**Product**
A hand-held thruster haptic device: the player grips it in one fist, and air thrust pushes and twists the hand.

**Who and why**
A VR start-up has a game in which the player steers a flying fist. It needs first units in players' hands at demonstrations, and expects to change details between units. Volume: 5 a year.

**What the player feels**
- Push: 2 N ahead, 1.4 N back toward the elbow, 1.2 N sideways, up and down
- Twist about the forearm: 0.25 N m
- Any push reversed within 0.6 s

**Size and fit**
- Bare adult hands up to 85 mm across the four fingers, entering from behind; quick to hand over
- At most 500 mm across in any position, cables aside
- At most 1.7 kg in all, tether included

**Safety and abuse**
- A 12 mm test finger must not reach moving blades; finger guards bear a 20 N push
- The front of the fist is covered, since players punch
- Survives a 50 N knock on the middle of any thruster
- Thrust stops if the controller hangs or its thrust signal is lost
- A jammed or shorted actuator is cut off without stopping the others

**Use**
- Indoors, dry, up to 30 °C
- Turns of five minutes, at full thrust if the game asks

**Must connect to**
- Our bench box, through a 1.5 m tether
- Motor supply: 12 V, 30 A, 15 A fuse, XT60
- Auxiliary supply: 5.5 V, 18 A, 7.5 A fuse, 5.5 x 2.5 mm barrel plug
- Control: I2C on a 4-pole mini-DIN, plus servo-pulse outputs
- The box's latching stop switch cuts both supplies

**Maker**
A prototype workshop with milling, turning, laser cutting, sheet bending, vacuum forming, several kinds of 3D printing and electronics assembly. Outside suppliers do moulding, casting, circuit boards and hobby components.

# The design

**Pushing a hand every way with few fans**

A 64 mm ducted-fan rotor on a 12 V, 1,000 rpm/V outrunner should turn at about 11,400 rpm. I expect 0.5 N from it: a 12 m/s jet through the 29 cm² between hub and tips gives 1.2 x 0.0029 x 12² = 0.5 N. Four of them make the 2 N ahead.

Fixed fans are the first alternative. Even if every fan reversed, the three axes need 4 + 3 + 3 = 10. At about 125 g each with duct and motor, plus 22 g for each controller, that is 1.47 kg. Only 0.23 kg of the 1.7 kg is left for everything round the hand. So four fans are steered instead, one on each side of a square frame.

Swivelling each fan about an axis square to its wall already reaches every direction. Sideways, though, only two fans help: 1.0 N, where 1.2 N is asked. Reaching 1.2 N by speed needs 11,400 x √1.2 = 12,500 rpm, more than this motor reaches unloaded on 12 V. A second axis, tilt, lets a third fan blow outward, for 1.5 N. The fourth would blow at the frame, which catches its jet, so it idles.

A 270° servo swivels 135° to each side. Back toward the elbow the four give 2 x cos 45° = 1.4 N. Endless rotation would give 2 N but needs slip rings for the motor currents.

**How far out the fans sit**

The tilt axes lie 160.5 mm from the frame's centre, so twist is 4 x 0.5 x 0.1605 = 0.32 N m. A tilting duct's corner sweeps 57 mm, and the yoke's base lies 60 mm from the axis. The same sweep sets the span: 2 x (160.5 + 57) = 435 mm. The swivel axes stand 4.5 mm behind the grip's middle, so pushes pass almost through the hand.

**A yoke, because one arm would break the servo**

Hanging the duct on the tilt servo alone is lighter. A 50 N knock then acts 42 mm from the servo's collar. That is 2.1 N m on a hollow brass spline 4.2 mm across its roots, or about 300 MPa, around brass's yield. So the duct sits between two arms, with the servo in one and a 623 ball bearing in the other.

The yoke is PLA, with arms 27 x 7.5 mm. If one arm takes the whole knock along the tilt axis, its root sees 50 x 60 / 253 = 12 MPa. The base, cut through the horn's pocket and the screw's bore, sees about 19 MPa. Printed on its side, the yoke has layers that follow the U, so neither stress pulls layers apart.

Duct, bearing and servo slide in sideways as one group, and a small screwed keeper closes the bearing's groove.

**What the servos have to fight**

The rotor is mostly a 15 g bell at 13 mm radius and a 6 g propeller: about 5 x 10⁻⁶ kg m², or 0.006 N m s at full speed.
- Swivelling at 375°/s loads the tilt axis with 0.006 x 6.5 = 0.04 N m. Imbalance adds perhaps 0.01 N m. The micro servo is rated 0.06 N m and stalls at 0.18 N m.
- Tilting at 600°/s loads the swivel with 0.06 N m, against 0.6 N m rated.

The standard-size swivel servo is chosen for its output, which alone carries the yoke. A knock puts 50 x 71.5 mm = 3.6 N m into it, about 270 MPa in the hollow steel spline.

**Ducts that guard fingers and stay stiff**

The bore is 69 mm, leaving 2.5 mm at the blade tips. At the rear, seven spokes alone would leave gaps of nearly 20 mm. A ring between hub and wall cuts them to 11 and 6.5 mm. The front cap has 11 mm hexagonal cells, 20 mm ahead of the blades. Hub and spokes are 5 mm deep, which I estimate puts the rotor's whirl near 16,000 rpm, above its 12,000 rpm unloaded; this is to be tested. Duct and cap are PETG, because motor heat would soften PLA sooner.

**Holding it**

A cuff would need fitting to each player. A bar across the frame can be handed over at once. It is 30 x 32 mm in section, with a window of 96 x 38 mm for the fingers, and its forked legs pass the side servos. A honeycomb guard covers the knuckles. Without a wrist loop, nothing would hold the 1.4 kg to a hand that opens in a punch, so one of 10 mm webbing hangs from two slots in the top wall. The hand goes in through it, and a slider draws it shut. The frame is 150 x 150 x 100 mm with 10 mm walls. Its corners are cut away between two rings, which removes about 115 cm³ and lets leads in.

**Making five a year**

Five frames and twenty yokes do not justify moulds, and details will change. All structure is filament printed. The frame stands on its front ring, the guard lies flat, and ducts and caps print with spokes or mesh on the bed. Small pilots and the pivot hole are drilled afterwards.

The servo driver is our own four-layer board, because each servo needs its own resettable fuse. The fuses hold 0.75 A (swivel) and 0.35 A (tilt) and trip at twice that, below the stall currents of 1.8 and 0.8 A. Together they hold 4.4 A, within the 7.5 A supply fuse. Servos, motors, adapters, propellers and bearings are bought.

**Wires across two moving joints**

The speed controllers lie at the tether's far end, which takes 88 g off the hand. Each has a 7.5 A fuse in its red lead. A tie inside each duct keeps pull off the motor windings. Gravity lays the top thruster's wires in its yoke's way, so they are tied, with a free loop of 90 mm at the tilt and 175 mm at the swivel. The others hang free, in braided sleeves where they pass the yokes' bases. The left motor's wires hang in an 880 mm loop below the bottom thruster.

**Order of assembly and service**

1. Guard, board and grip go into the frame.
2. The swivel servos follow. The grip's feet cannot pass the side servos, so those come out before the grip does.
3. Horns and yokes go on while their screws can be reached.
4. Each duct is completed on the bench, slid into its yoke and secured by keeper and servo screws.
5. Caps are tied on, the leads plugged in and the wrist loop threaded. A cap comes off by cutting two ties.

**Check against the brief**

The model doesn't yet have the changes called for below, first of all a lighter frame.

- Push of 2, 1.4 and 1.2 N: 2, 1.4 and 1.5 N by estimate; to be tested, above all the fan that draws air beside the frame.
- Twist of 0.25 N m: 0.32 N m on the same estimate; to be tested.
- Reversal in 0.6 s: 180° / 375 = 0.48 s for the longest turn at the servo's listed speed; to be tested under load.
- Hand of 85 mm: met in width, 96 mm. In thickness it is to be tested: above the bar there are only 32 mm to the top servo, so thick hands may not fit; the bar must then be made less than 32 mm high. Quick to hand over: not shown yet. There is no cuff to fit, but the wrist loop is slipped on and drawn shut at each handover, which is to be timed; whether it holds in a punch is to be tested.
- Span of 500 mm: met, 435 mm.
- Mass of 1.7 kg: missed. The estimate is 1.53 kg without the tether's wires. Twelve motor wires of 1 mm² would hold 12 x 1.5 x 8.9 = 160 g of copper, so they are 0.5 mm² and hold 80 g. Between the tether's tie and the motors they run about 7 m more, which is 7 x 0.5 x 8.9 = 31 g. Their insulation adds about 55 g, the servo supply's pair and the control cable 35 g each, and the servos' extension leads 20 g. That is 256 g of wires, and 1.79 kg in all. The hand holds about 1.4 kg plus the wires that hang from it, at most 1.79 - 0.14 = 1.65 kg without the controllers, fuses and plugs on the floor. That is up to 16 N of weight against 2 N of thrust, and arms will tire; whether that is bearable for five minutes is a question for the buyer, still open. The thinner wires cost about 0.1 V; the 2 N ahead has nothing to spare for that, so it is to be tested with these wires, and a motor with more rpm/V chosen if it falls short. The frame must lose at least 90 g; where its walls can be cut without weakening the servos' seats has to be worked out.
- Test finger: met; the largest opening is 11 mm. The 20 N push is to be tested.
- Covered fist: met; the guard fills the 130 mm square front opening, with 10.5 mm cells. Its strength in a punch is to be tested.
- Knock of 50 N: to be tested. The yoke has margin, 19 MPa against about 50 MPa for PLA; the frame has to be worked out at the servos' seats. The swivel servo's case takes everything with no outer bearing; if it gives, the yoke needs one. A knock on a duct's rim gives up to 50 x 0.057 = 2.9 N m and back-drives the tilt servo. That is 16 times its stall torque and may strip its gears, so a horn that slips first has to be worked out.
- Loss of control: the speed controllers stop on signal loss; to be tested. If only the I2C plug is pulled, the servos are no longer steered, while the fans run until the controller reacts. So its program must stop the throttle pulses when the board no longer answers, and a watchdog must stop them when it hangs; the box is not part of the model, so both are to be agreed with the buyer and tested.
- Jammed actuator: to be tested for the servos; the tilt fuse trips only 0.1 A below stall current, and must give way to an electronic one if it proves too slow. To be tested for the fans too. With only the 15 A fuse that all four share, a shorted motor could stop them all, so each speed controller has its own of 7.5 A. The supply's 30 A is 30 / 7.5 = 4 times the rating of that fuse, but only 30 / 15 = 2 times that of the shared one, so the small one should blow first. Whether it also carries a motor's start, with its peak of 12 A, is to be tested. A jammed fan may draw no more than a starting one, so the speed controllers are of a kind that switches it off by itself; to be tested.
- Five minutes at full thrust, at 30 °C: to be tested. The motors draw about 4 x 1.6 = 6.4 A, within the 15 A fuse.
- Bench box and 1.5 m tether: met, with the plugs asked for. The free leads brush the yokes' bases at full tilt, so they wear braided sleeves there, and sleeves and insulation need regular inspection. The sleeves' drag on the tilt servos is to be tested.

design.py (build123d, millimetres) builds the pieces and their assembly, and ends with product, the parts list, where each made piece names the folder of its shop programs. Its other words: bodies: what moves as one, the first standing still; joins: how the copies of a body hold; joints: a tree, each at 0 in the pose drawn; flexible: thin and springy; cables: drawn only; order: each copy with the way it comes from, and how far; show: about six seconds of the product at work; stands: false if it is held, hung or bolted down; mounted: what a wall, door or bench holds; in_place: wound, tied or threaded where it sits; yearly: how many are made in a year; spec: the ratings, loads, sizes and flows of such a product; drives: what moves each axis; tools: tool points with their payload. Part 1 of 3:

FILE: design.py
"""Hand-held thruster haptic device: a frame round the fist carries four ducted propellers, each on a swivel and a tilt servo."""
import math

from build123d import *


# Pose. x runs along the forearm toward the elbow; thrusters 1 to 4 are top, right, bottom and left.
HEIGHT = 310  # of the frame's centre, held over the floor
THRUSTERS = (1, 2, 3, 4)
FLIPPED = {1: 180, 2: 180, 3: 0, 4: 0}  # yokes 1 and 2 are fitted the other way round
SWIVEL = {1: 80, 2: 16, 3: -1, 4: 12}  # from straight ahead
TILT = {1: -13, 2: -32, 3: 13, 4: 5}  # from parallel to the wall
LEAD_SIDE = {1: 0, 2: 0, 3: 180, 4: 0}  # which way round each motor sits on its hub
SWIVEL_TRAVEL, TILT_TRAVEL = 135, 90  # to both sides of the middle; past 90 a thruster pushes toward the elbow
KNOCK = 50  # newtons, when a thruster strikes something

# Holes and fits
M2_HOLE, M25_HOLE, M3_HOLE, M4_HOLE = 2.4, 2.9, 3.4, 4.5
SLIP = 0.4  # a side, where one printed piece slides in another
FIT = 0.3  # a side, round a bought part in a printed pocket
KEY_FIT = 0.15  # a side, where a pocket keeps a nut or horn from turning
LEAD_IN = 0.5
WASHER_D, WASHER_T, NUT_FLATS, NUT_T = 7, 0.5, 5.5, 2.4  # M3
SPACER_D, SPACER_L = 4.5, 3  # M3
PILOT_D = 1.7  # for a 2.2 tapping screw

# Frame
FRAME_W, FRAME_D, WALL, FRAME_R = 150, 100, 10, 10
RING, RING_EDGE = 10, 1.5  # depth of the front and the rear ring, and the rear one's rounded edge
WALL_W = 102  # width of a wall between its corner windows
OPENING = FRAME_W - 2 * WALL
SWIVEL_X = 14.5  # swivel axes behind the frame's middle
LEDGE_T, LEDGE_W, LUG_R = 3, 4, 6  # seat of the guard
NOTCH_W, NOTCH_L = 4.2, 6.9  # lets the servo's lead through the wall at a bend of three diameters
RAIL_W, RAIL_H, RAIL_END = 4, 4, 5  # guide the grip's legs along the side walls

# Wrist loop: webbing through two slots in the top wall, placed from the swivel axis
STRAP_W, STRAP_T, STRAP_X, STRAP_Y = 10, 1, 25, -30
STRAP_NECK, STRAP_DROP, STRAP_R, STRAP_RING = 8, 55, 40, (25, -70)  # it hangs open behind the grip, clear of the servos' leads
SLIDER_H, SLIDER_Z = 5, -22

# Guard
GUARD_T, GUARD_RIM, GUARD_PITCH, GUARD_RIB = 4, 4, 13.5, 3
GUARD_BOLT = 55  # from the middle, both ways
GUARD_X = -FRAME_D / 2 + LEDGE_T  # its front face

# Grip: a bar across the frame, with a window of 96 x 38 for the fingers
GRIP_D, GRIP_W, GRIP_R, GRIP_L, GRIP_X = 30, 32, 12, 96, 10
FOOT_H, FORK_W, FORK_X, LEG_EDGE = 17, 21.2, -27, 2  # each leg forks round a swivel servo
GRIP_RELIEF = 2.5  # between the bar's ends and the side servos, which may stand 1 deeper from another maker
GRIP_SCREW_Y, GRIP_SCREW_Z = 57, 9
INSERT_D, INSERT_L = 4, 6  # M3 heat-set insert

# Swivel servo: standard size, 25-tooth spline
SERVO_L, SERVO_W, SERVO_EARS, EAR_T = 40.4, 20, 54.5, 2.5
SERVO_HX, SERVO_HY, SERVO_HOLE = 49.5, 10, 4.4
SERVO_UP, SERVO_DOWN, SERVO_AXIS = 10, 26.7, 10.1
SERVO_MID = SERVO_AXIS - SERVO_L / 2
SERVO_SEAMS = (-2, -18)
SERVO_HUMP, SERVO_COLLAR, SERVO_TOP = 13, 14, 18  # heights of gear cover, collar and spline
SERVO_SPLINE, SERVO_TEETH = 5.9, 25
SERVO_LEAD_Z = 4 - SERVO_DOWN
BOOT_L, BOOT_W, BOOT_H = 2, 5.4, 4  # rubber boot round the lead
SERVO_HOLES = [(SERVO_MID + i * SERVO_HX / 2, j * SERVO_HY / 2) for i in (-1, 1) for j in (-1, 1)]
HORN_HUB, HORN_TIP, HORN_REACH, HORN_SCREW, HORN_T, HORN_TOP = 14, 8, 22, 16, 4, 20

# Yoke
YOKE_W, YOKE_H, YOKE_BAR, ARM_T, BASE_T = 112, 82, 27, 7.5, 8.5
YOKE_LIFT = 17  # its underside over the wall
ARM_Y = YOKE_W / 2 - ARM_T  # inner faces of the arms
TILT_Z = YOKE_H - YOKE_BAR / 2
BOSS_D, BOSS_H, BOSS_GAP = 26.8, 5.5, 1
POCKET = HORN_TOP - YOKE_LIFT  # keys the yoke to the horn
CENTRE_BORE, CENTRE_SEAT = 7.6, POCKET + SPACER_L
BEARING_BORE, BEARING_D, BEARING_W, BEARING_RACE = 3, 10, 4, 5.2  # 623
BEARING_DEEP, BEARING_PLAY = WASHER_T + SPACER_L - BOSS_GAP, 0.2  # under the boss's face, and to each lip of its groove
PIVOT_SLOT_W, PIVOT_SLOT_DEEP = 7, 8.8  # for the pivot's spacer and screw head

# Bearing keeper: closes the groove in the yoke's boss
KEEPER_L, KEEPER_W, KEEPER_T, KEEPER_SCREW = 22, 5.4, 3, 8.5
KEEPER_SEAT, KEEPER_GAP, KEEPER_PILOT = 8.4, 0.2, 8  # its recess from the tilt axis; it bears on the bearing first

# Tilt servo: micro size, 21-tooth spline
MICRO_L, MICRO_W, MICRO_EARS, MICRO_HX = 22.8, 12.2, 32.3, 27.8
MICRO_UP, MICRO_DOWN, MICRO_AXIS = 6.8, 15.9, 6.1
MICRO_MID = MICRO_AXIS - MICRO_L / 2
MICRO_COLLAR, MICRO_TOP, MICRO_HORN_TOP = 10.8, 13.8, 15
MICRO_SPLINE, MICRO_TEETH = 4.8, 21
MICRO_LEAD_Z = 4 - MICRO_DOWN
MICRO_HOLES = [(MICRO_MID + i * MICRO_HX / 2, 0) for i in (-1, 1)]
# The one-armed horn that comes with a 13 g servo; its arm points to the duct's rear
MICRO_HORN_T, MICRO_HORN_HUB, MICRO_HORN_REACH = 1.5, 7.2, 18
MICRO_HORN_ROOT, MICRO_HORN_TIP, MICRO_HORN_HOLE = 5.3, 3.2, 1  # the arm tapers
MICRO_HORN_L = MICRO_HORN_REACH - MICRO_HORN_TIP / 2
MICRO_HORN_HOLES = [(2.5 * n - 16.2, 0) for n in range(4)]
MICRO_HORN_SCREWS, MICRO_HORN_PILOT = MICRO_HORN_HOLES[1::2], 0.8  # 1 mm tapping screws keep the horn in its pocket, which takes the torque

# Duct: z runs forward from the spokes, y along the tilt axis
DUCT_D, DUCT_L, DUCT_WALL, PIVOT_Z = 75, 79, 3, 41
DUCT_R, BORE_R = DUCT_D / 2, DUCT_D / 2 - DUCT_WALL
DUCT_Y = ARM_Y - BOSS_H - BOSS_GAP - DUCT_R  # rotor axis beside the swivel axis
HUB_D, HUB_HOLE = 30, 8
HUB_T = 5
SPOKES, SPOKE_W, GUARD_RING_D, GUARD_RING_W, GUARD_RING_T = 7, 2.4, 54, 2, 3
SPOKE_BLEND, SPOKE_EDGE = 1, 0.4
PAD_R = ARM_Y + DUCT_Y - MICRO_HORN_TOP  # floor of the tilt horn's pocket
PAD_RIM, PAD_DEEP, KEY_HOLE = 2.2, 1.3, 5
NUT_BOSS_D, NUT_BOSS_H, PIVOT_HOLE = 10, 1.3, 3.1  # the pivot's M3 nut lies sunk, outside the blades' circle
TIE_HOLE, TIE_Z = 3.4, 72

# Cap
CAP_D, CAP_H, CAP_T, CAP_RIM = 81, 13, 3, 2.2
CAP_PITCH, CAP_RIB = 12.5, 1.5
CAP_EDGE, SKIRT_EDGE = 0.8, 1.2
TIE_W, TIE_T = 2.5, 1
TIE_SEAT = TIE_Z + 1.15  # where the strap bears in its hole

# Motor: A2212 outrunner, M3 holes on the 16 x 19 cross
MOTOR_D, MOTOR_L, MOTOR_BASE, MOTOR_FLOOR, BELL_TOP = 27.6, 27, 5, 4, 22
MOTOR_HOLES = [(9.5, 0), (-9.5, 0), (0, 8), (0, -8)]
STATOR_D, STACK, STATOR_Z, TUBE_D, TUBE_TOP = 22, 12, 13.5, 9, 21
SHAFT_D, SHAFT_END = 3.17, 41
MOTOR_VOLTS, MOTOR_RPM = 12, 11400  # under the fan's load
MOTOR_BEARING_D, MOTOR_BEARING_W, MOTOR_BEARING_Z = 7, 3, (1, 18)

# Propeller and its M5 collet adapter, measured from the motor's base
COLLET_Z, COLLET_CONE, COLLET_D, STUD_D, STUD_END = 30, 7, 7.2, 5, 59
PROP_Z, COLLAR_D, PROP_D, BLADES = 44, 12, 64, 5
PROP_HUB_D, PROP_HUB_L, PROP_HUB_T, PROP_HUB_WALL = 20, 14, 7, 1.5
BLADE = [(7.5, 12, 2, 60), (18, 18, 1.6, 44), (25, 20, 1.2, 36), (32.5, 20, 1, 29)]  # radius, chord, thickness, angle

# Servo driver board: 16 channels on 2.54 mm headers
BOARD_L, BOARD_W, BOARD_T, BOARD_R, BOARD_HOLE = 64, 26, 1.6, 3, 2.7
BOARD_X, BOARD_Y, BOARD_LIFT = -8, -34, 3
STANDOFF_L, STANDOFF_FLATS = 10, 5  # sunk in the floor
SERVO_VOLTS, SWIVEL_AMPS, TILT_AMPS = 5.5, 1.8, 0.8  # at stall, when fuse and lead leave a servo 4.8 to 5 V
SWIVEL_FUSE, TILT_FUSE = 0.75, 0.35  # amps that each servo's resettable fuse holds
BOARD_HOLES = [(i * 28.5, j * 9.5) for i in (-1, 1) for j in (-1, 1)]
PITCH, HEADER_PIN, HEADER_HOLE, HEADER_OUT, HEADER_TAIL = 2.54, 0.64, 1, 6, 3
HEADER_GRIP = HEADER_PIN - 0.04  # bar and plug squeeze the pins
BANKS = [(n - 1.5) * 5 * PITCH for n in range(4)]
CHANNELS = [x + (n - 1.5) * PITCH for x in BANKS for n in range(4)]
SUPPLY_ROW = 8
ROWS = {"Signal": SUPPLY_ROW - PITCH, "Supply": SUPPLY_ROW, "Ground": SUPPLY_ROW + PITCH}
INLET_AT, INLET_PITCH, INLET_HOLE = (-18.5, -7.5), 5, 1.8  # XT30 socket
INLET_W, INLET_H, INLET_L, INLET_PLUG_L = 10.2, 5.2, 9, 6
LINK_AT, LINK_PITCH, LINK_HOLE = (-6, -6.5), 2, 0.8  # I2C socket
PLUG_L = 14

# Tether: it hangs to the floor, where the speed controllers and the plugs to the bench box lie. In use it is 1.5 m long
SERVO_WIRE, MOTOR_LEAD, MOTOR_WIRE, LINK_CABLE, SLEEVE_D, SLEEVE_L = 1.3, 2, 1.8, 4, 3.6, 14
ESC_WIRE, BRAID_D = 2.4, 2.4  # the speed controllers' own leads; the braided sleeves of the free motor leads
TIE_SLOT = (TIE_T + 1, TIE_W + 1)
BUNDLE_X, BUNDLE_Y, BUNDLE_W, BUNDLE_H = -29, 26, 10, 7  # the leads, tied down on the floor
ANCHOR_X, ANCHOR_BITE, ANCHOR_ROOM = 6, 5, 4.5  # the supply, link and left tilt leads, tied to the floor's edge
TETHER_X, TETHER_BITE, TETHER_ROOM = -22, 10, 3 * MOTOR_WIRE  # the twelve motor wires, tied to the right wall's lower edge
EYE_R, EYE_H, EYE_BAR = 17.5, 1.5, 1.75  # an eye through a spoke, for the tie that keeps bending and pull off the windings
EYE_ANGLES = {0: 180 - 360 / SPOKES, 180: 180 + 3 * 360 / SPOKES}  # the spoke beside the leads, for each way round of the motor
# Weight lays the top thruster's wires in the way of its yoke, so they are tied at each side of a free loop for each joint
BAND = 3 * MOTOR_WIRE  # the three, side by side
SPOKE_TIE_ANGLE = 180 + 2 * 360 / SPOKES  # the spoke nearest the tilt servo
SPOKE_TIE_R = ((GUARD_RING_D + GUARD_RING_W) / 2 + BORE_R) / 2
ARM_TIE_Z = 45.5  # against the tilt servo's ear
BASE_TIE_Y, FAR_TIE_Y, BASE_BITE = -44, 38, 2.5  # through slots along the base's rear edge
LOOP_X, LOOP_Y, LOOP_REACH = 5, 44, 72  # the tie on the wall lies under the middle of the arm's travel; the wires stand straight out past the yoke's end
TAPE_X, TAPE_Y, TAPE_W, TAPE_LOOP, TAPE_T, TAPE_TAB = 41, 36, 18, 9, 0.3, 4
ESC_L, ESC_W, ESC_H, ESC_X = 45, 24, 9, 200
FUSE_L, FUSE_W, FUSE_H, FUSE_X = 30, 8, 16, 46  # in-line holder, on its edge behind each speed controller
ESC_Y = {1: 0, 2: 80, 3: -80, 4: -160}
PHASE_PLUG_L, PHASE_PLUG_W, PHASE_PLUG_H, PHASE_POLES, PHASE_PLUG_X = 22, 12, 5.4, 3.5, 130  # MR30 pair
COUPLER_L = 26  # a servo's plug in the socket of its extension lead
POWER_PLUG_L, POWER_PLUG_H, POWER_POLES, POWER_PLUG_X = 16, 8, 7.2, 320  # XT60
ROUND_PLUG_D, ROUND_PLUG_L = 11, 32

BOTTOM = (Align.CENTER, Align.CENTER, Align.MIN)
TOP = (Align.CENTER, Align.CENTER, Align.MAX)


def honeycomb(pitch, rib, field, shift=0.0):
    """Hexagonal cells within a field, corners along y; scraps of cells at its edge stay closed."""
    count = math.ceil(field.bounding_box().size.X / pitch / 1.5)
    rows = range(-count, count + 1)
    with BuildSketch(mode=Mode.PRIVATE) as cells:
        with Locations(*[((i + j % 2 / 2 + shift) * pitch, j * pitch * math.sin(math.radians(60))) for i in rows for j in rows]):
            RegularPolygon((pitch - rib) / 2, 6, major_radius=False, rotation=30)
        add(field, mode=Mode.INTERSECT)
    return [cell for cell in cells.faces() if cell.area > pitch**2 / 12]


def spline(d, teeth):
    """Serration of a servo's output."""
    with BuildSketch(mode=Mode.PRIVATE) as teeth_round:
        Polygon(*[Vector(d / 2 - 0.3 * (n % 2), 0).rotate(Axis.Z, n * 180 / teeth) for n in range(2 * teeth)], align=None)
    return teeth_round.sketch


def horn_outline(play=0.0):
    """The swivel horn's one arm, along -y."""
    with BuildSketch(mode=Mode.PRIVATE) as outline:
        Circle(HORN_HUB / 2 + play)
        with Locations((0, -HORN_REACH / 2)):
            SlotCenterToCenter(HORN_REACH, HORN_TIP + 2 * play, rotation=90)
    return outline.sketch


def micro_horn_outline(play=0.0):
    """The tilt horn's one arm, along -x."""
    root, tip = MICRO_HORN_ROOT / 2 + play, MICRO_HORN_TIP / 2 + play
    with BuildSketch(mode=Mode.PRIVATE) as outline:
        Circle(MICRO_HORN_HUB / 2 + play)
        Polygon((0, -root), (0, root), (-MICRO_HORN_L, tip), (-MICRO_HORN_L, -tip), align=None)
        with Locations((-MICRO_HORN_L, 0)):
            Circle(tip)
    return outline.sketch


def spider(finger_ring):
    """The duct's rear end: wall, hub and spokes, blended where they meet."""
    with BuildSketch(mode=Mode.PRIVATE) as web:
        Circle(DUCT_R)
        Circle(BORE_R, mode=Mode.SUBTRACT)
        if finger_ring:
            Circle((GUARD_RING_D + GUARD_RING_W) / 2)
            Circle((GUARD_RING_D - GUARD_RING_W) / 2, mode=Mode.SUBTRACT)
        Circle(HUB_D / 2)
        with PolarLocations(0, SPOKES, 180):
            Rectangle(BORE_R + 1, SPOKE_W, align=(Align.MIN, Align.CENTER))
        fillet(web.edges().filter_by(GeomType.LINE).vertices(), SPOKE_BLEND)
    return web.sketch


def wall_plane(k):
    """The outer face of wall k, with its origin on the swivel axis."""
    return Plane(Rot(-90 * (k - 1), 0, 0) * Pos(SWIVEL_X, 0, FRAME_W / 2))


FLOOR_PLANE = Plane((BOARD_X, BOARD_Y, -OPENING / 2))
SERVO_ARM = Plane((0, -ARM_Y, TILT_Z), x_dir=(0, 0, 1), z_dir=(0, 1, 0))
BOSS_FACE = Plane((0, ARM_Y - BOSS_H, TILT_Z), x_dir=(0, 0, 1), z_dir=(0, -1, 0))
HORN_PAD = Plane((0, -PAD_R, PIVOT_Z), x_dir=(0, 0, 1), z_dir=(0, -1, 0))
NUT_SEAT = Plane((0, BORE_R - NUT_BOSS_H, PIVOT_Z), x_dir=(0, 0, 1), z_dir=(0, -1, 0))
PIVOT_PAD = Plane((0, DUCT_R, PIVOT_Z), x_dir=(0, 0, 1), z_dir=(0, 1, 0))
KEEPER_FACE = Plane((-KEEPER_SEAT, ARM_Y + KEEPER_GAP + KEEPER_W / 2, TILT_Z), x_dir=(0, 0, 1), z_dir=(-1, 0, 0))
KEEPER_SCREWS = [(i * KEEPER_SCREW, 0) for i in (-1, 1)]
GUARD_BOLTS = [(i * GUARD_BOLT, j * GUARD_BOLT) for i in (-1, 1) for j in (-1, 1)]
GRIP_SCREWS = [(i * GRIP_SCREW_Y, j * GRIP_SCREW_Z) for i in (-1, 1) for j in (-1, 1)]


def clear_field(side):
    """The front opening, less the pads of the guard's and the grip's screws."""
    pad = 2 * (OPENING / 2 - GUARD_BOLT + LUG_R)
    with BuildSketch(mode=Mode.PRIVATE) as field:
        Rectangle(side, side)
        with GridLocations(OPENING, OPENING, 2, 2):
            RectangleRounded(pad, pad, LUG_R, mode=Mode.SUBTRACT)
        with GridLocations(OPENING, 0, 2, 1):
            RectangleRounded(2 * FOOT_H, GRIP_W + 4 * RAIL_W, 2, mode=Mode.SUBTRACT)
    return field.sketch


def make_frame():
    with BuildPart() as frame:
        with BuildSketch(Plane.YZ):
            RectangleRounded(FRAME_W, FRAME_W, FRAME_R)
            Rectangle(OPENING, OPENING, mode=Mode.SUBTRACT)
        extrude(amount=FRAME_D / 2, both=True)
        front, rear = frame.faces().sort_by(Axis.X)[0], frame.faces().sort_by(Axis.X)[-1]
        chamfer(front.outer_wire().edges() + rear.inner_wires()[0].edges(), LEAD_IN)
        fillet(frame.faces().sort_by(Axis.X)[-1].outer_wire().edges(), RING_EDGE)
        with BuildSketch(Plane.YZ):  # corner windows between the rings
            with GridLocations(FRAME_W, FRAME_W, 2, 2):
                Rectangle(FRAME_W - WALL_W, FRAME_W - WALL_W)
        extrude(amount=FRAME_D / 2 - RING, both=True, mode=Mode.SUBTRACT)
        with BuildSketch(Plane.YZ.offset(-FRAME_D / 2)):  # ledge and lugs for guard and grip
            Rectangle(OPENING, OPENING)
            add(clear_field(OPENING - 2 * LEDGE_W), mode=Mode.SUBTRACT)
            with Locations(*GUARD_BOLTS):
                Circle(M4_HOLE / 2, mode=Mode.SUBTRACT)
            with Locations(*GRIP_SCREWS):
                Circle(M3_HOLE / 2, mode=Mode.SUBTRACT)
        extrude(amount=LEDGE_T)
        with BuildSketch(Plane.XY.offset(GRIP_W / 2 + FIT), Plane.XY.offset(-GRIP_W / 2 - FIT - RAIL_W)):  # rails for the grip
            start = GUARD_X + GUARD_T + 1
            Polygon((start, OPENING / 2), (start + RAIL_H, OPENING / 2 - RAIL_H), (RAIL_END - RAIL_H, OPENING / 2 - RAIL_H), (RAIL_END, OPENING / 2), align=None)
            mirror(about=Plane.XZ)
        extrude(amount=RAIL_W)
        with BuildSketch(*[wall_plane(k) for k in THRUSTERS]):  # standard servo: window, and holes 49.5 x 10
            with Locations((SERVO_MID, 0)):
                Rectangle(SERVO_L + 2 * FIT, SERVO_W + 2 * FIT)
            with Locations((SERVO_AXIS, 0)):
                Rectangle(2 * (BOOT_L + FIT), BOOT_W + 2 * FIT)
                Rectangle(2 * NOTCH_L, NOTCH_W)
            with Locations(*SERVO_HOLES):
                Circle(M3_HOLE / 2)
        extrude(amount=-WALL, mode=Mode.SUBTRACT)
        with BuildSketch(*[wall_plane(k).offset(-WALL) for k in THRUSTERS]):  # pockets hold the servos' front nuts, where no spanner reaches
            with Locations(*SERVO_HOLES[:2]):
                RegularPolygon(NUT_FLATS / 2 + KEY_FIT, 6, major_radius=False, rotation=30)
        extrude(amount=NUT_T, mode=Mode.SUBTRACT)
        with BuildSketch(FLOOR_PLANE):  # pockets for the board's standoffs
            with Locations(*BOARD_HOLES):
                RegularPolygon(STANDOFF_FLATS / 2 + FIT, 6, major_radius=False)
        extrude(amount=BOARD_LIFT - STANDOFF_L, mode=Mode.SUBTRACT)
        with Locations(FLOOR_PLANE):
            with Locations(*BOARD_HOLES):
                Hole(M25_HOLE / 2, WALL)
        with BuildSketch(Plane.XY.offset(-OPENING / 2)):  # slots for the tether's ties
            with Locations((BUNDLE_X, BUNDLE_Y)):
                with GridLocations(BUNDLE_W + TIE_SLOT[0], 0, 2, 1):
                    Rectangle(*TIE_SLOT)
            with Locations((ANCHOR_X, ANCHOR_BITE + TIE_SLOT[0] / 2 - WALL_W / 2)):
                Rectangle(*TIE_SLOT, rotation=90)
        extrude(amount=-WALL, mode=Mode.SUBTRACT)
        with Locations((TETHER_X, (FRAME_W - WALL) / 2, TETHER_BITE + TIE_SLOT[0] / 2 - WALL_W / 2)):
            Box(TIE_SLOT[1], WALL, TIE_SLOT[0], mode=Mode.SUBTRACT)
        with BuildSketch(wall_plane(1)):  # slots for the wrist loop, and for the tie of the top swivel's loop
            with Locations((STRAP_X, STRAP_Y)):
                with GridLocations(0, STRAP_NECK + TIE_SLOT[0], 1, 2):
                    Rectangle(STRAP_W + 1, TIE_SLOT[0])
            with Locations((LOOP_X, LOOP_Y)):
                with GridLocations(BAND + TIE_SLOT[0], 0, 2, 1):
                    Rectangle(*TIE_SLOT)
        extrude(amount=-WALL, mode=Mode.SUBTRACT)
    return frame.part


def make_guard():
    side = OPENING - 2 * SLIP
    with BuildPart() as guard:
        with BuildSketch():
            RectangleRounded(side, side, 3)
        extrude(amount=GUARD_T)
        chamfer(guard.edges().group_by(Axis.Z)[0], LEAD_IN)
        with BuildSketch():
            add(honeycomb(GUARD_PITCH, GUARD_RIB, clear_field(OPENING - 2 * GUARD_RIM), 0.5))
            with Locations(*GUARD_BOLTS):
                Circle(M4_HOLE / 2)
            with Locations(*GRIP_SCREWS):
                Circle(M3_HOLE / 2)
            with GridLocations(OPENING, GRIP_W + 2 * FIT + RAIL_W, 2, 2):  # notches that run on the frame's rails
                Rectangle(2 * (RAIL_H + SLIP), RAIL_W + 2 * SLIP)
        extrude(amount=GUARD_T, mode=Mode.SUBTRACT)
    return guard.part


def make_grip():
    """A bar along y on two forked legs, whose feet stand on the guard."""
    sole = GUARD_X + GUARD_T
    bar, leg_t = GRIP_X - sole, OPENING / 2 - SLIP - GRIP_L / 2
    bar_end = FRAME_W / 2 - SERVO_DOWN - GRIP_RELIEF
    with BuildPart() as grip:
        with BuildSketch(Plane.YZ):
            with GridLocations(GRIP_L + leg_t, 0, 2, 1):
                RectangleRounded(leg_t, GRIP_W, LEG_EDGE)
        extrude(amount=bar)
        chamfer(grip.edges().group_by(Axis.X)[0], LEAD_IN)
        with BuildSketch(Plane.XZ):
            with Locations((bar, 0)):
                RectangleRounded(GRIP_D, GRIP_W, GRIP_R)
        extrude(amount=GRIP_L / 2 + leg_t, both=True)
        with BuildSketch(Plane.XZ.offset(bar_end), Plane.XZ.offset(-OPENING / 2)):  # the forks run on into the bar's ends
            with Locations((FORK_X - sole, 0)):
                RectangleRounded(FRAME_D, FORK_W, LEG_EDGE, align=(Align.MIN, Align.CENTER))
        extrude(amount=OPENING / 2 - bar_end, mode=Mode.SUBTRACT)
        with BuildSketch(Plane.XZ.offset(GRIP_L / 2), Plane.XZ.offset(-GRIP_L / 2 - leg_t)):
            with Locations((bar + GRIP_D / 4, 0)):  # the prongs end blunt
                Rectangle(GRIP_D, 2 * GRIP_W, align=(Align.MIN, Align.CENTER))
        extrude(amount=leg_t, mode=Mode.SUBTRACT)
        with BuildSketch(Plane.YZ):
            with Locations(*GRIP_SCREWS):
                Circle(INSERT_D / 2)
        extrude(amount=INSERT_L + 1, mode=Mode.SUBTRACT)
    return grip.part


def make_yoke():
    """The finished duct, with its bearing and its tilt servo, slides in from -x: the bearing into a groove, the servo into a slot."""
    with BuildPart() as yoke:
        with BuildSketch(Plane.YZ):
            Rectangle(YOKE_W, YOKE_H, align=(Align.CENTER, Align.MIN))
            with Locations((0, BASE_T)):
                Rectangle(2 * ARM_Y, YOKE_H, align=(Align.CENTER, Align.MIN), mode=Mode.SUBTRACT)
        extrude(amount=YOKE_BAR / 2, both=True)
        with BuildSketch(BOSS_FACE):
            Circle(BOSS_D / 2)
        extrude(amount=-BOSS_H)
        with BuildSketch(BOSS_FACE):
            Circle(PIVOT_SLOT_W / 2)
            Rectangle(PIVOT_SLOT_W, YOKE_BAR, align=(Align.CENTER, Align.MIN))
        extrude(amount=-PIVOT_SLOT_DEEP, mode=Mode.SUBTRACT)
        with BuildSketch(BOSS_FACE.offset(BEARING_PLAY - BEARING_DEEP)):  # groove for the 623 bearing, wider at its mouth; its lips take thrust both ways
            r = BEARING_D / 2
            Circle(r)
            Polygon((-r, 0), (r, 0), (r + LEAD_IN, YOKE_BAR / 2), (-r - LEAD_IN, YOKE_BAR / 2), align=None)
        extrude(amount=-BEARING_W - 2 * BEARING_PLAY, mode=Mode.SUBTRACT)
        with BuildSketch(KEEPER_FACE):  # recess for the keeper
            Rectangle(KEEPER_L + 2 * FIT, KEEPER_W + 2 * KEEPER_GAP)
        extrude(amount=YOKE_BAR / 2, mode=Mode.SUBTRACT)
        with BuildSketch(KEEPER_FACE):
            with Locations(*KEEPER_SCREWS):
                Circle(PILOT_D / 2)
        extrude(amount=-KEEPER_PILOT, mode=Mode.SUBTRACT)
        with BuildSketch(SERVO_ARM):  # micro servo: holes 27.8 apart, and a slot with a flared mouth
            half, mouth = MICRO_L / 2 + FIT, -YOKE_BAR / 2
            with Locations((MICRO_MID, 0)):
                Polygon((half, MICRO_W / 2 + FIT), (-half, MICRO_W / 2 + FIT), (-half, mouth + LEAD_IN), (-half - LEAD_IN, mouth), (half + LEAD_IN, mouth), (half, mouth + LEAD_IN), align=None)
            with Locations(*MICRO_HOLES):
                Circle(M2_HOLE / 2)
        extrude(amount=-ARM_T, mode=Mode.SUBTRACT)
        extrude(horn_outline(FIT), amount=POCKET, mode=Mode.SUBTRACT)
        with Locations((0, 0, BASE_T)):  # the centre screw clamps the horn through a spacer, not through the plastic
            CounterBoreHole(SPACER_D / 2 + 0.15, CENTRE_BORE / 2, BASE_T - CENTRE_SEAT, BASE_T)
        with Locations((0, -HORN_SCREW, BASE_T)):
            Hole(M3_HOLE / 2, BASE_T)
        with BuildSketch():  # slots for the top thruster's ties; the four yokes are printed alike
            with Locations(*[(BASE_BITE + (TIE_SLOT[0] - YOKE_BAR) / 2, y) for y in (BASE_TIE_Y, FAR_TIE_Y)]):
                Rectangle(*TIE_SLOT)
        extrude(amount=BASE_T, mode=Mode.SUBTRACT)
    return yoke.part


def make_bearing_keeper():
    """A bar on z = 0 with a tongue that reaches down the yoke's groove and clamps the bearing.."""
    axis = -KEEPER_SEAT - KEEPER_GAP
    middle = BOSS_H + KEEPER_GAP + KEEPER_W / 2 - BEARING_DEEP - BEARING_W / 2
    with BuildPart() as keeper:
        with BuildSketch():
            Rectangle(KEEPER_L, KEEPER_W)
            with Locations(*KEEPER_SCREWS):
                Circle(M2_HOLE / 2, mode=Mode.SUBTRACT)
        extrude(amount=KEEPER_T)
        with BuildSketch(Plane.XZ.offset(middle)):
            with Locations((0, KEEPER_T)):
                Rectangle(BEARING_D - FIT, KEEPER_T - axis - BEARING_D / 3, align=(Align.CENTER, Align.MAX))
            with Locations((0, axis)):
                Circle(BEARING_D / 2, mode=Mode.SUBTRACT)
        extrude(amount=BEARING_W / 2, both=True)
    return keeper.part


def make_duct():
    with BuildPart() as duct:
        with BuildSketch():
            Circle(DUCT_R)
            Circle(BORE_R, mode=Mode.SUBTRACT)
        extrude(amount=DUCT_L)
        chamfer(duct.edges().group_by(Axis.Z)[-1].sort_by(SortBy.RADIUS)[-1], LEAD_IN)
        extrude(spider(finger_ring=True), amount=GUARD_RING_T)
        extrude(spider(finger_ring=False), amount=HUB_T)
        chamfer(duct.edges().group_by(Axis.Z)[0], SPOKE_EDGE)
        with Locations((0, 0, HUB_T)):
            Hole(HUB_HOLE / 2, HUB_T)
            with Locations(*MOTOR_HOLES):
                Hole(M3_HOLE / 2, HUB_T)
        with Locations(*[Rot(0, 0, angle) * Pos(EYE_R, 0, HUB_T - EYE_BAR) for angle in EYE_ANGLES.values()]):  # eyes for the tie of the motor's leads
            Box(TIE_SLOT[1], 2 * SPOKE_W, EYE_H, align=TOP, mode=Mode.SUBTRACT)
        with BuildSketch(HORN_PAD.offset(PAD_DEEP)):  # pad whose pocket centres and keys the tilt horn
            with Locations((-MICRO_HORN_L / 2, 0)):
                SlotCenterToCenter(MICRO_HORN_L, MICRO_HORN_HUB + 2 * PAD_RIM)
        extrude(amount=-DUCT_WALL - 0.5, taper=-42)
        extrude(HORN_PAD * micro_horn_outline(KEY_FIT), amount=PAD_DEEP, mode=Mode.SUBTRACT)
        with Locations(HORN_PAD):
            Hole(KEY_HOLE / 2, 2 * DUCT_WALL)
            with Locations(*MICRO_HORN_SCREWS):
                Hole(MICRO_HORN_PILOT / 2, 2 * DUCT_WALL)
        with BuildSketch(PIVOT_PAD):  # flat for the pivot's washer
            Circle(WASHER_D / 2 + 1)
        extrude(amount=-1, taper=-42)
        with BuildSketch(NUT_SEAT):
            Circle(NUT_BOSS_D / 2)
        extrude(amount=-NUT_BOSS_H - 0.5, taper=-42)
        with BuildSketch(NUT_SEAT):
            RegularPolygon(NUT_FLATS / 2 + KEY_FIT, 6, major_radius=False)
        extrude(amount=-NUT_T, mode=Mode.SUBTRACT)
        with Locations(PIVOT_PAD):
            Hole(PIVOT_HOLE / 2, 2 * DUCT_WALL)
        with BuildSketch(Plane.XZ):
            with Locations((0, TIE_Z)):
                Circle(TIE_HOLE / 2)
        extrude(amount=DUCT_D, both=True, mode=Mode.SUBTRACT)
    return duct.part


def make_cap():
    """Mesh on z = 0, skirt upward."""
    with BuildPart() as cap:
        Cylinder(CAP_D / 2, CAP_H, align=BOTTOM)
        chamfer(cap.edges().group_by(Axis.Z)[0], CAP_EDGE)
        fillet(cap.edges().group_by(Axis.Z)[-1], SKIRT_EDGE)
        with Locations((0, 0, CAP_H)):
            Hole(DUCT_R + SLIP, CAP_H - CAP_T)
        chamfer(cap.edges().group_by(Axis.Z)[-1].sort_by(SortBy.RADIUS)[0], LEAD_IN)
        with BuildSketch(mode=Mode.PRIVATE) as field:
            Circle(CAP_D / 2 - CAP_RIM)
        with BuildSketch():
            add(honeycomb(CAP_PITCH, CAP_RIB, field.sketch, 0.5))
        extrude(amount=CAP_T, mode=Mode.SUBTRACT)
        with BuildSketch(Plane.XZ):
            with Locations((0, DUCT_L + CAP_T - TIE_Z)):
                Circle(TIE_HOLE / 2)
        extrude(amount=CAP_D, both=True, mode=Mode.SUBTRACT)
    return cap.part


def header_holes():
    return [(x, y) for x in CHANNELS for y in ROWS.values()]


def inlet_holes():
    return [(INLET_AT[0] + i * INLET_PITCH / 2, INLET_AT[1]) for i in (-1, 1)]


def link_holes():
    return [(LINK_AT[0] + (n - 1.5) * LINK_PITCH, LINK_AT[1]) for n in range(4)]


def make_driver_board():
    with BuildPart() as board:
        with BuildSketch():
            RectangleRounded(BOARD_L, BOARD_W, BOARD_R)
            for places, d in ((BOARD_HOLES, BOARD_HOLE), (header_holes(), HEADER_HOLE), (inlet_holes(), INLET_HOLE), (link_holes(), LINK_HOLE)):
                with Locations(*places):
                    Circle(d / 2, mode=Mode.SUBTRACT)
        extrude(amount=BOARD_T)
    return board.part


# Bought units


def servo_case(top, bottom):
    """One course of the swivel servo's three-part case."""
    with BuildPart(mode=Mode.PRIVATE) as course:
        with BuildSketch(Plane.XY.offset(bottom)):
            with Locations((SERVO_MID, 0)):
                RectangleRounded(SERVO_L, SERVO_W, 1)
        extrude(amount=top - bottom)
    return course.part


def make_swivel_servo_case():
    with BuildPart() as case:
        add(servo_case(SERVO_UP, SERVO_SEAMS[0]))
        chamfer(case.edges().group_by(Axis.Z)[-1], 0.5)
        with BuildSketch():
            with Locations((SERVO_MID, 0)):
                RectangleRounded(SERVO_EARS, SERVO_W - 1, 1.5)
            with Locations(*SERVO_HOLES):
                Circle(SERVO_HOLE / 2, mode=Mode.SUBTRACT)
            with Locations(*[(x + math.copysign(2, x), y) for x, y in SERVO_HOLES]):
                Rectangle(4, 2.4, mode=Mode.SUBTRACT)  # the holes are open to the ends
        extrude(amount=EAR_T)
        with BuildSketch(Plane.XZ):  # a rib on each ear
            with Locations((SERVO_MID, EAR_T)):
                Trapezoid(SERVO_EARS - 2, 2, 20, align=(Align.CENTER, Align.MIN))
        extrude(amount=0.75, both=True)
        with BuildSketch(Plane.XY.offset(SERVO_UP)):  # cover over the gears
            Circle(SERVO_W / 2 - 1)
            RectangleRounded(24, SERVO_W - 3, 2, align=(Align.MAX, Align.CENTER))
        extrude(amount=SERVO_HUMP - SERVO_UP)
        Cylinder(6.5, SERVO_COLLAR, align=BOTTOM)
        with Locations((0, 0, SERVO_COLLAR)):
            Hole(SERVO_SPLINE / 2 + 0.05, 4)
    return case.part


def make_swivel_servo_middle():
    with BuildPart() as middle:
        add(servo_case(*SERVO_SEAMS))
    return middle.part


def make_swivel_servo_bottom():
    with BuildPart() as cover:
        add(servo_case(SERVO_SEAMS[1], -SERVO_DOWN))
        chamfer(cover.edges().group_by(Axis.Z)[0], 0.6)
        with Locations((SERVO_MID, 0, -SERVO_DOWN)):  # the four case screws, sunk
            with GridLocations(SERVO_L - 6, SERVO_W - 6, 2, 2):
                Cylinder(2, 1.6, align=BOTTOM, mode=Mode.SUBTRACT)
                Cone(1.2, 1.7, 1.4, align=(Align.CENTER, Align.CENTER, Align.MIN))
                Cylinder(1.2, 1.6, align=BOTTOM)
            Cylinder(2.5, 0.3, align=BOTTOM, mode=Mode.SUBTRACT)  # dimple in the middle
        with Locations((SERVO_AXIS, 0, SERVO_LEAD_Z)):
            Box(2 * BOOT_L, BOOT_W, BOOT_H)
        with Locations((SERVO_AXIS + BOOT_L, 0, SERVO_LEAD_Z)):
            Box(3, 4.2, 1.6, mode=Mode.SUBTRACT)  # where the lead comes out
    return cover.part


def servo_output(d, teeth, collar, top, screw):
    with BuildPart() as output:
        with Locations((0, 0, collar)):
            Cylinder(d / 2, 3, align=TOP)
        extrude(Pos(0, 0, collar) * spline(d, teeth), amount=top - collar)
        with Locations((0, 0, top)):
            Hole(screw / 2, 5)
    return output.part


def make_swivel_servo_output():
    return servo_output(SERVO_SPLINE, SERVO_TEETH, SERVO_COLLAR, SERVO_TOP, 3)


def make_swivel_horn():
    with BuildPart() as horn:
        extrude(Pos(0, 0, HORN_TOP - HORN_T) * horn_outline(), amount=HORN_T)
        with Locations((0, 0, SERVO_COLLAR + 0.5)):
            Cylinder(HORN_HUB / 2 - 2, HORN_T, align=BOTTOM)
        extrude(Pos(0, 0, SERVO_TOP) * spline(SERVO_SPLINE + 0.04, SERVO_TEETH), amount=SERVO_COLLAR - SERVO_TOP, mode=Mode.SUBTRACT)
        with Locations((0, 0, HORN_TOP)):
            Hole(1.6, HORN_T)
        with Locations((0, -HORN_SCREW, HORN_TOP)):
            Hole(1.5, HORN_T)
    return horn.part


def make_tilt_servo_case():
    with BuildPart() as case:
        with BuildSketch(Plane.XY.offset(-MICRO_DOWN)):
            with Locations((MICRO_MID, 0)):
                RectangleRounded(MICRO_L, MICRO_W, 0.6)
        extrude(amount=MICRO_UP + MICRO_DOWN)
        with BuildSketch(Plane.XY.offset(-2), Plane.XY.offset(5 - MICRO_DOWN)):  # seams between lid, middle and floor
            with Locations((MICRO_MID, 0)):
                Rectangle(MICRO_L + 1, MICRO_W + 1)
                Rectangle(MICRO_L - 0.5, MICRO_W - 0.5, mode=Mode.SUBTRACT)
        extrude(amount=0.25, mode=Mode.SUBTRACT)
        with BuildSketch():
            with Locations((MICRO_MID, 0)):
                RectangleRounded(MICRO_EARS, MICRO_W, 1)
            with Locations(*MICRO_HOLES):
                Circle(1.1, mode=Mode.SUBTRACT)
            with Locations((MICRO_MID, 0)):
                with GridLocations(MICRO_EARS, 0, 2, 1):
                    Rectangle(MICRO_EARS - MICRO_HX, 1, mode=Mode.SUBTRACT)  # the holes are open to the ends
        extrude(amount=EAR_T)
        with BuildSketch():  # cover over the last two gears
            Circle(5.8)
            with Locations((-6.6, 0)):
                Circle(2.8)
        extrude(amount=MICRO_COLLAR)
        with Locations((0, 0, MICRO_COLLAR)):
            Hole(MICRO_SPLINE / 2 + 0.05, 4)
        with Locations((MICRO_AXIS, 0, MICRO_LEAD_Z)):
            Box(3, 3.9, 1.7, mode=Mode.SUBTRACT)  # where the lead comes out
    return case.part


def make_tilt_servo_output():
    return servo_output(MICRO_SPLINE, MICRO_TEETH, MICRO_COLLAR, MICRO_TOP, 2)


def make_tilt_horn():
    with BuildPart() as horn:
        with BuildSketch(Plane.XY.offset(MICRO_HORN_TOP)):
            add(micro_horn_outline())
            with Locations(*MICRO_HORN_HOLES):
                Circle(MICRO_HORN_HOLE / 2, mode=Mode.SUBTRACT)
        extrude(amount=-MICRO_HORN_T)
        with Locations((0, 0, MICRO_HORN_TOP)):
            Cylinder(MICRO_HORN_HUB / 2, MICRO_HORN_TOP - MICRO_COLLAR - 0.5, align=TOP)
            Hole(1.1, 2)
        extrude(Pos(0, 0, MICRO_TOP) * spline(MICRO_SPLINE + 0.04, MICRO_TEETH), amount=MICRO_COLLAR - MICRO_TOP, mode=Mode.SUBTRACT)
    return horn.part


def make_motor_base():
    r = MOTOR_D / 2
    with BuildPart() as base:
        with BuildSketch(Plane.XZ):
            Polygon((2, 0), (r - 2, 0), (r, 3), (r, MOTOR_BASE), (r - 1.3, MOTOR_BASE), (r - 2.3, MOTOR_FLOOR), (TUBE_D / 2, MOTOR_FLOOR), (TUBE_D / 2, TUBE_TOP), (2, TUBE_TOP), align=None)
        revolve(axis=Axis.Z)
        Cylinder(MOTOR_BEARING_D / 2, MOTOR_BEARING_Z[0] + MOTOR_BEARING_W, align=BOTTOM, mode=Mode.SUBTRACT)
        with Locations((0, 0, TUBE_TOP)):
            Hole(MOTOR_BEARING_D / 2, MOTOR_BEARING_W)
        with Locations(*MOTOR_HOLES):
            Hole(1.5, MOTOR_BASE)
        with PolarLocations(10.5, 4, 45):  # vents; the leads leave by one of them
            with Locations((0, 0, 2)):
                Box(6, 6.5, 4, mode=Mode.SUBTRACT)
    return base.part


def make_motor_stator():
    with BuildPart() as stator:
        with Locations((0, 0, STATOR_Z)):
            Cylinder(STATOR_D / 2, STACK)
            Cylinder(STATOR_D / 2 - 1, STACK + 3)  # the coils stand out of the stack
            Cylinder(TUBE_D / 2, 2 * STACK, mode=Mode.SUBTRACT)
            with PolarLocations(STATOR_D * 0.42, 12):
                Box(STATOR_D * 0.3, 0.9, 2 * STACK, mode=Mode.SUBTRACT)  # between twelve teeth
    return stator.part


def make_motor_bell():
    with BuildPart() as bell:
        with BuildSketch(Plane.XY.offset(MOTOR_BASE + 0.6)):
            Circle(MOTOR_D / 2)
            Circle(MOTOR_D / 2 - 1, mode=Mode.SUBTRACT)
        extrude(amount=BELL_TOP - MOTOR_BASE - 0.6)
        with Locations((0, 0, STATOR_Z)):
            with PolarLocations(STATOR_D / 2 + 1.1, 14):
                Box(1.7, 4, STACK)  # magnets
    return bell.part


def make_motor_end_cap():
    r = MOTOR_D / 2
    with BuildPart() as cap:
        with BuildSketch(Plane.XZ):
            Polygon((SHAFT_D / 2, TUBE_TOP + 0.1), (2.5, TUBE_TOP + 0.1), (4, BELL_TOP + 1.5), (r - 3, BELL_TOP + 1), (r - 1, BELL_TOP), (r, BELL_TOP), (r, BELL_TOP + 1), (r - 5, MOTOR_L - 1), (4, MOTOR_L - 1), (4, MOTOR_L), (SHAFT_D / 2, MOTOR_L), align=None)
        revolve(axis=Axis.Z)
        with PolarLocations(8.5, 4):
            Hole(2.5)
    return cap.part


def make_motor_shaft():
    with BuildPart() as shaft:
        with Locations((0, 0, -1)):
            Cylinder(SHAFT_D / 2, SHAFT_END + 1, align=BOTTOM)
        chamfer(shaft.edges().filter_by(GeomType.CIRCLE), 0.3)
        with Locations((0, 0, MOTOR_BEARING_Z[0] - 0.1)):
            Cylinder(2.6, 0.6, align=TOP)  # retaining clip
    return shaft.part


def ring(bore, outside, width):
    with BuildPart() as part:
        Cylinder(outside / 2, width, align=BOTTOM)
        Hole(bore / 2)
    return part.part


def make_motor_bearing():
    return ring(SHAFT_D + 0.06, MOTOR_BEARING_D, MOTOR_BEARING_W)


def make_pivot_bearing_outer_ring():
    """623 ZZ: its shields lie below the faces of the rings."""
    with BuildPart() as part:
        add(ring(BEARING_RACE + 0.1, BEARING_D, BEARING_W))
        with Locations((0, 0, 0), (0, 0, BEARING_W)):
            Cylinder(BEARING_D / 2 - 1.2, 0.5, mode=Mode.SUBTRACT)
    return part.part


def make_collet():
    with BuildPart() as collet:
        with Locations((0, 0, COLLET_Z)):
            Cone(COLLET_D / 2, STUD_D / 2, COLLET_CONE, align=BOTTOM)
            Cylinder(STUD_D / 2, STUD_END - COLLET_Z, align=BOTTOM)
            Cylinder(SHAFT_D / 2 - 0.015, SHAFT_END - COLLET_Z, align=BOTTOM, mode=Mode.SUBTRACT)  # as drawn shut
            Box(0.6, COLLET_D, COLLET_CONE + 2, align=BOTTOM, mode=Mode.SUBTRACT)  # slit
    return collet.part


def make_collet_collar():
    with BuildPart() as collar:
        with Locations((0, 0, PROP_Z)):
            Cylinder(COLLAR_D / 2, 3, align=TOP)
            Cylinder(COLLET_D / 2 + 1, PROP_Z - COLLET_Z - 1, align=TOP)
            Hole(STUD_D / 2 + 0.05)
        with Locations((0, 0, COLLET_Z)):
            Cone(COLLET_D / 2, STUD_D / 2, COLLET_CONE, align=BOTTOM, mode=Mode.SUBTRACT)
    return collar.part


def make_propeller(hand):
    with BuildPart(mode=Mode.PRIVATE) as blade:
        for radius, chord, thickness, angle in BLADE:
            with BuildSketch(Plane.YZ.offset(radius)):
                SlotOverall(chord, thickness, rotation=hand * angle)
        loft()
    with BuildPart() as propeller:
        with Locations((0, 0, PROP_HUB_T / 2)):
            Cylinder(PROP_HUB_D / 2, PROP_HUB_L)
            with PolarLocations(0, BLADES):
                add(blade.part)
        Cylinder(PROP_D / 2, 2 * PROP_HUB_L, mode=Mode.INTERSECT)
        Cylinder(PROP_HUB_D / 2 - PROP_HUB_WALL, PROP_HUB_L, align=TOP, mode=Mode.SUBTRACT)
        with Locations((0, 0, PROP_HUB_T)):
            Cylinder(PROP_HUB_D / 2 - PROP_HUB_WALL, PROP_HUB_L, align=BOTTOM, mode=Mode.SUBTRACT)
        Hole(STUD_D / 2 + 0.03)
    return propeller.part


def cable_tie(across, high):
    """Drawn tight round a section that stands on z = 0 and ends at y = 0; the ratchet head sits on top."""
    with BuildPart() as tie:
        with BuildSketch(Plane.YZ):
            with Locations((-across / 2, high / 2)):
                RectangleRounded(across + 2 * TIE_T, high + 2 * TIE_T, TIE_T)
                Rectangle(across, high, mode=Mode.SUBTRACT)
        extrude(amount=TIE_W / 2, both=True)
        with BuildSketch(Plane.XY.offset(high)):
            with Locations((0, -1)):
                RectangleRounded(4.7, 5, 0.8)
        extrude(amount=3.6)
    return tie.part


def make_header_bar():
    with BuildPart() as bar:
        Box(4 * PITCH, PITCH - 0.04, PITCH, align=BOTTOM)
        with GridLocations(PITCH, 0, 4, 1):
            Box(HEADER_GRIP, HEADER_GRIP, 3 * PITCH, mode=Mode.SUBTRACT)
        with GridLocations(PITCH, PITCH, 3, 2):
            Box(0.6, 0.6, 3 * PITCH, rotation=(0, 0, 45), mode=Mode.SUBTRACT)  # where the strip snaps
    return bar.part


def make_header_pins():
    with BuildPart() as pins:
        with Locations((0, 0, -HEADER_TAIL)):
            with GridLocations(PITCH, 0, 4, 1):
                Box(HEADER_PIN, HEADER_PIN, HEADER_TAIL + PITCH + HEADER_OUT, align=BOTTOM)
    return pins.part


def make_servo_plug():
    with BuildPart() as plug:
        Box(PITCH - 0.04, 3 * PITCH, PLUG_L, align=BOTTOM)
        chamfer(plug.edges().filter_by(Axis.Z).group_by(Axis.X)[0], 0.5)  # polarity bevels
        with GridLocations(0, PITCH, 1, 3):
            Box(HEADER_GRIP, HEADER_GRIP, HEADER_OUT + 1, align=BOTTOM, mode=Mode.SUBTRACT)
            with Locations((0, 0, PLUG_L)):
                Hole(0.8, 3)
    return plug.part


def make_lead_coupler():
    """The socket of an extension lead with the servo's plug in it, along z."""
    with BuildPart() as coupler:
        Box(3 * PITCH, PITCH, COUPLER_L, align=BOTTOM)
        with Locations((0, 0, COUPLER_L / 2)):
            Box(4 * PITCH, PITCH + 1.4, PLUG_L + 2)
        with Locations((0, 0, 0), (0, 0, COUPLER_L)):
            with GridLocations(PITCH, 0, 3, 1):
                Cylinder(0.8, 6, mode=Mode.SUBTRACT)
    return coupler.part


def keyed_section(wide, high):
    """Section of an XT or MR plug: two bevels give it its polarity."""
    with BuildSketch(mode=Mode.PRIVATE) as section:
        Rectangle(wide, high)
        chamfer(section.vertices().group_by(Axis.X)[0], high / 4)
    return section.sketch


def make_inlet_socket():
    """XT30, lying, with its mouth toward -y."""
    face = Plane((0, -1.5, INLET_H / 2), x_dir=(1, 0, 0), z_dir=(0, -1, 0))
    with BuildPart() as socket:
        extrude(face * keyed_section(INLET_W, INLET_H), amount=INLET_L)
        extrude(face.offset(INLET_L) * keyed_section(INLET_W - 1.4, INLET_H - 1.4), amount=-INLET_PLUG_L, mode=Mode.SUBTRACT)
        with GridLocations(INLET_PITCH, 0, 2, 1):
            with Locations((0, 0, INLET_H / 2)):
                Cylinder(0.75, INLET_H / 2 + 3, align=TOP)
                Box(1.6, 3.2, 1.6)
    return socket.part

def make_inlet_plug():
    face = Plane((0, -1.5 - INLET_L, INLET_H / 2), x_dir=(1, 0, 0), z_dir=(0, -1, 0))
    with BuildPart() as plug:
        extrude(face * keyed_section(INLET_W, INLET_H), amount=INLET_PLUG_L)
        extrude(face * keyed_section(INLET_W - 1.4, INLET_H - 1.4), amount=-INLET_PLUG_L)
    return plug.part


def make_phase_plug():
    """An MR30 pair, plugged together, along x."""
    with BuildPart() as pair:
        extrude(Plane.YZ * keyed_section(PHASE_PLUG_W, PHASE_PLUG_H), amount=PHASE_PLUG_L / 2, both=True)
    return pair.part


def make_link_socket():
    """Lying, with its mouth toward -y."""
    with BuildPart() as socket:
        with Locations((0, -2.7, 0)):
            Box(3 * LINK_PITCH + 3.9, 7.6, 4.8, align=BOTTOM)
        with Locations((0, -4.5, 0.6)):
            Box(3 * LINK_PITCH + 2.8, 6, 3.4, align=BOTTOM, mode=Mode.SUBTRACT)
            Box(4, 6, 5, align=BOTTOM, mode=Mode.SUBTRACT)  # key
        with GridLocations(LINK_PITCH, 0, 4, 1):
            Box(0.5, 0.5, 3.4, align=TOP)
    return socket.part


def make_link_plug():
    with BuildPart() as plug:
        with Locations((0, -5, 0.6)):
            Box(3 * LINK_PITCH + 2.8, 7, 3.4, align=BOTTOM)
            Box(3.8, 7, 4.2, align=BOTTOM)  # key
    return plug.part


def make_tape():
    """Stuck on the top wall, over the wires of thruster 1, which run along y."""
    with BuildPart() as tape:
        with BuildSketch(Plane.XZ):
            Rectangle(TAPE_LOOP + 2 * TAPE_TAB, TAPE_T, align=(Align.CENTER, Align.MIN))
            for grow, mode in ((TAPE_T, Mode.ADD), (0, Mode.SUBTRACT)):
                Rectangle(TAPE_LOOP + 2 * grow, TAPE_LOOP / 2, align=(Align.CENTER, Align.MIN), mode=mode)
                with Locations((0, TAPE_LOOP / 2)):
                    Circle(TAPE_LOOP / 2 + grow, mode=mode)
            Rectangle(3 * TAPE_LOOP, TAPE_LOOP, align=(Align.CENTER, Align.MAX), mode=Mode.SUBTRACT)
        extrude(amount=TAPE_W / 2, both=True)
    return tape.part


def make_wrist_loop():
    """Hangs from z = 0, the top wall's outer face; the slider on its neck draws it shut."""
    with BuildPart() as loop:
        with BuildSketch(Plane.YZ):
            for grow, mode in ((STRAP_T, Mode.ADD), (0, Mode.SUBTRACT)):
                with Locations((0, grow)):
                    Rectangle(STRAP_NECK + 2 * grow, STRAP_DROP, align=(Align.CENTER, Align.MAX), mode=mode)
                with Locations(STRAP_RING):
                    Circle(STRAP_R + grow, mode=mode)
        extrude(amount=STRAP_W / 2, both=True)
        with Locations((0, 0, SLIDER_Z)):
            Box(STRAP_W + 3, STRAP_NECK + 5, SLIDER_H)
    return loop.part


def make_speed_controller():
    with BuildPart() as esc:
        Box(ESC_L, ESC_W, ESC_H, align=BOTTOM)
        fillet(esc.edges(), 2.5)
    return esc.part


def make_fuse_holder():
    with BuildPart() as holder:
        Box(FUSE_L, FUSE_W, FUSE_H, align=BOTTOM)
        fillet(holder.edges(), 1)
    return holder.part


def make_power_plug():
    """XT60, with its mouth toward +x."""
    with BuildPart() as plug:
        Box(POWER_PLUG_L, POWER_PLUG_L, POWER_PLUG_H, align=(Align.MIN, Align.CENTER, Align.MIN))
        chamfer(plug.edges().filter_by(Axis.X).group_by(Axis.Y)[0], 2.5)  # polarity bevels
        with BuildSketch(Plane.YZ.offset(POWER_PLUG_L)):
            with Locations((0, POWER_PLUG_H / 2)):
                SlotOverall(13.5, 6)
                with GridLocations(POWER_POLES, 0, 2, 1):
                    Circle(1.75, mode=Mode.SUBTRACT)
        extrude(amount=-8, mode=Mode.SUBTRACT)
    return plug.part


def make_round_plug(tip_d, bore):
    """A moulded plug along z, whose cable comes in at z = 0."""
    r = ROUND_PLUG_D / 2
    with BuildPart() as plug:
        with BuildSketch(Plane.XZ):
            Polygon((0, 0), (3, 0), (4, 10), (r, 12), (r, ROUND_PLUG_L), (tip_d / 2, ROUND_PLUG_L), (tip_d / 2, ROUND_PLUG_L + 9), (bore / 2, ROUND_PLUG_L + 9), (bore / 2, ROUND_PLUG_L), (0, ROUND_PLUG_L), align=None)
        revolve(axis=Axis.Z)
    return plug.part


# Standard fasteners


def pan_screw(d, length, head_d, head_h, point=0.0):
    """ISO 7045 cross-recess pan head; with a point, a tapping screw."""
    with BuildPart() as screw:
        Cylinder(head_d / 2, head_h, align=BOTTOM)
        fillet(screw.edges().group_by(Axis.Z)[-1], head_h * 0.55)
        Cylinder(d / 2, length, align=TOP)
        chamfer(screw.edges().group_by(Axis.Z)[0], point or d * 0.12, d * 0.4 if point else None)
        with BuildSketch(Plane.XZ, Plane.YZ):
            with Locations((0, head_h)):
                Polygon((-d * 0.5, 0), (-d * 0.12, -head_h * 0.65), (d * 0.12, -head_h * 0.65), (d * 0.5, 0), align=None)
        extrude(amount=d * 0.11, both=True, mode=Mode.SUBTRACT)
    return screw.part


def cap_screw(d, length, head_d, key):
    """ISO 4762."""
    with BuildPart() as screw:
        Cylinder(head_d / 2, d, align=BOTTOM)
        Cylinder(d / 2, length, align=TOP)
        chamfer(screw.edges().group_by(Axis.Z)[-1] + screw.edges().group_by(Axis.Z)[0], d * 0.1)
        with BuildSketch(Plane.XY.offset(d)):
            RegularPolygon(key / 2, 6, major_radius=False)
        extrude(amount=-d * 0.55, mode=Mode.SUBTRACT)
    return screw.part


def button_screw(d, length, head_d, head_h, key):
    """ISO 7380."""
    with BuildPart() as screw:
        with BuildSketch(Plane.XZ):
            with BuildLine():
                Polyline((key * 0.6, head_h), (0, head_h), (0, -length), (d / 2, -length), (d / 2, 0), (head_d / 2, 0), (head_d / 2, 0.25))
                RadiusArc((head_d / 2, 0.25), (key * 0.6, head_h), -d)
            make_face()
        revolve(axis=Axis.Z)
        chamfer(screw.edges().group_by(Axis.Z)[0], d * 0.12)
        with BuildSketch(Plane.XY.offset(head_h)):
            RegularPolygon(key / 2, 6, major_radius=False)
        extrude(amount=-head_h * 0.65, mode=Mode.SUBTRACT)
    return screw.part


def nut(d, flats, height):
    """ISO 4032."""
    with BuildPart() as part:
        with BuildSketch():
            RegularPolygon(flats / 2, 6, major_radius=False, rotation=30)
            Circle(d / 2, mode=Mode.SUBTRACT)
        extrude(amount=height)
    return part.part


def make_square_nut():
    """DIN 562 M2."""
    with BuildPart() as part:
        Box(4, 4, 1.2, align=BOTTOM)
        Hole(1)
    return part.part


def heat_insert(d, outside):
    with BuildPart() as insert:
        Cylinder(outside / 2, INSERT_L, align=TOP)
        Hole(d / 2)
    return insert.part


# Where things stand
HAND = Pos(0, 0, HEIGHT)
OVER = Rot(180, 0, 0)
WALLS = {k: HAND * wall_plane(k).location for k in THRUSTERS}
HORNS = {k: WALLS[k] * Rot(0, 0, SWIVEL[k] + FLIPPED[k]) for k in THRUSTERS}
YOKES = {k: HORNS[k] * Pos(0, 0, YOKE_LIFT) for k in THRUSTERS}
MICROS = {k: YOKES[k] * SERVO_ARM.location for k in THRUSTERS}
KEEPERS = {k: YOKES[k] * KEEPER_FACE.location * Pos(0, 0, KEEPER_GAP) for k in THRUSTERS}
TILT_SIGN = {k: -1 if FLIPPED[k] else 1 for k in THRUSTERS}
DUCTS = {k: YOKES[k] * Pos(0, DUCT_Y, TILT_Z) * Rot(0, FLIPPED[k] + TILT_SIGN[k] * TILT[k] - 90, 0) * Pos(0, 0, -PIVOT_Z) for k in THRUSTERS}
PIVOTS = {k: DUCTS[k] * PIVOT_PAD.location for k in THRUSTERS}
BEARINGS = {k: PIVOTS[k] * Pos(0, 0, WASHER_T + SPACER_L) for k in THRUSTERS}
MICRO_HORNS = {k: DUCTS[k] * HORN_PAD.location * OVER * Pos(0, 0, -MICRO_HORN_TOP) for k in THRUSTERS}
MOTORS = {k: DUCTS[k] * Pos(0, 0, HUB_T) * Rot(0, 0, LEAD_SIDE[k]) for k in THRUSTERS}
FRONT = HAND * Plane.YZ.offset(-FRAME_D / 2).location
BOARD = HAND * FLOOR_PLANE.location * Pos(0, 0, BOARD_LIFT)
BOARD_TOP = BOARD * Pos(0, 0, BOARD_T)
PLUGS = [BOARD_TOP * Pos(x, SUPPLY_ROW, PITCH) for x in CHANNELS[:8]]
COUPLERS = {k: on * Plane(at, x_dir=across, z_dir=along).location for k, on, at, across, along in (
    (1, YOKES[1], (-YOKE_BAR / 2 - 2.1, FAR_TIE_Y - 10, BASE_T / 2), (0, 0, -1), (0, -1, 0)), (2, HAND, (12, 108, -175), (1, 0, 0), (0, 0, 1)),
    (3, HAND, (-10, 100, -205), (1, 0, 0), (0, 0, 1)), (4, HAND, (6, -128, -170), (1, 0, 0), (0, 1, 0)))}
EYES = {k: DUCTS[k] * Rot(0, 0, EYE_ANGLES[LEAD_SIDE[k]]) * Pos(EYE_R, 0, HUB_T) for k in THRUSTERS}
SPOKE_TIE = DUCTS[1] * Rot(0, 0, SPOKE_TIE_ANGLE) * Pos(SPOKE_TIE_R, 0, 0)
ARM_TIE = YOKES[1] * Plane((YOKE_BAR / 2, -ARM_Y, ARM_TIE_Z), x_dir=(0, 0, -1), z_dir=(0, -1, 0)).location
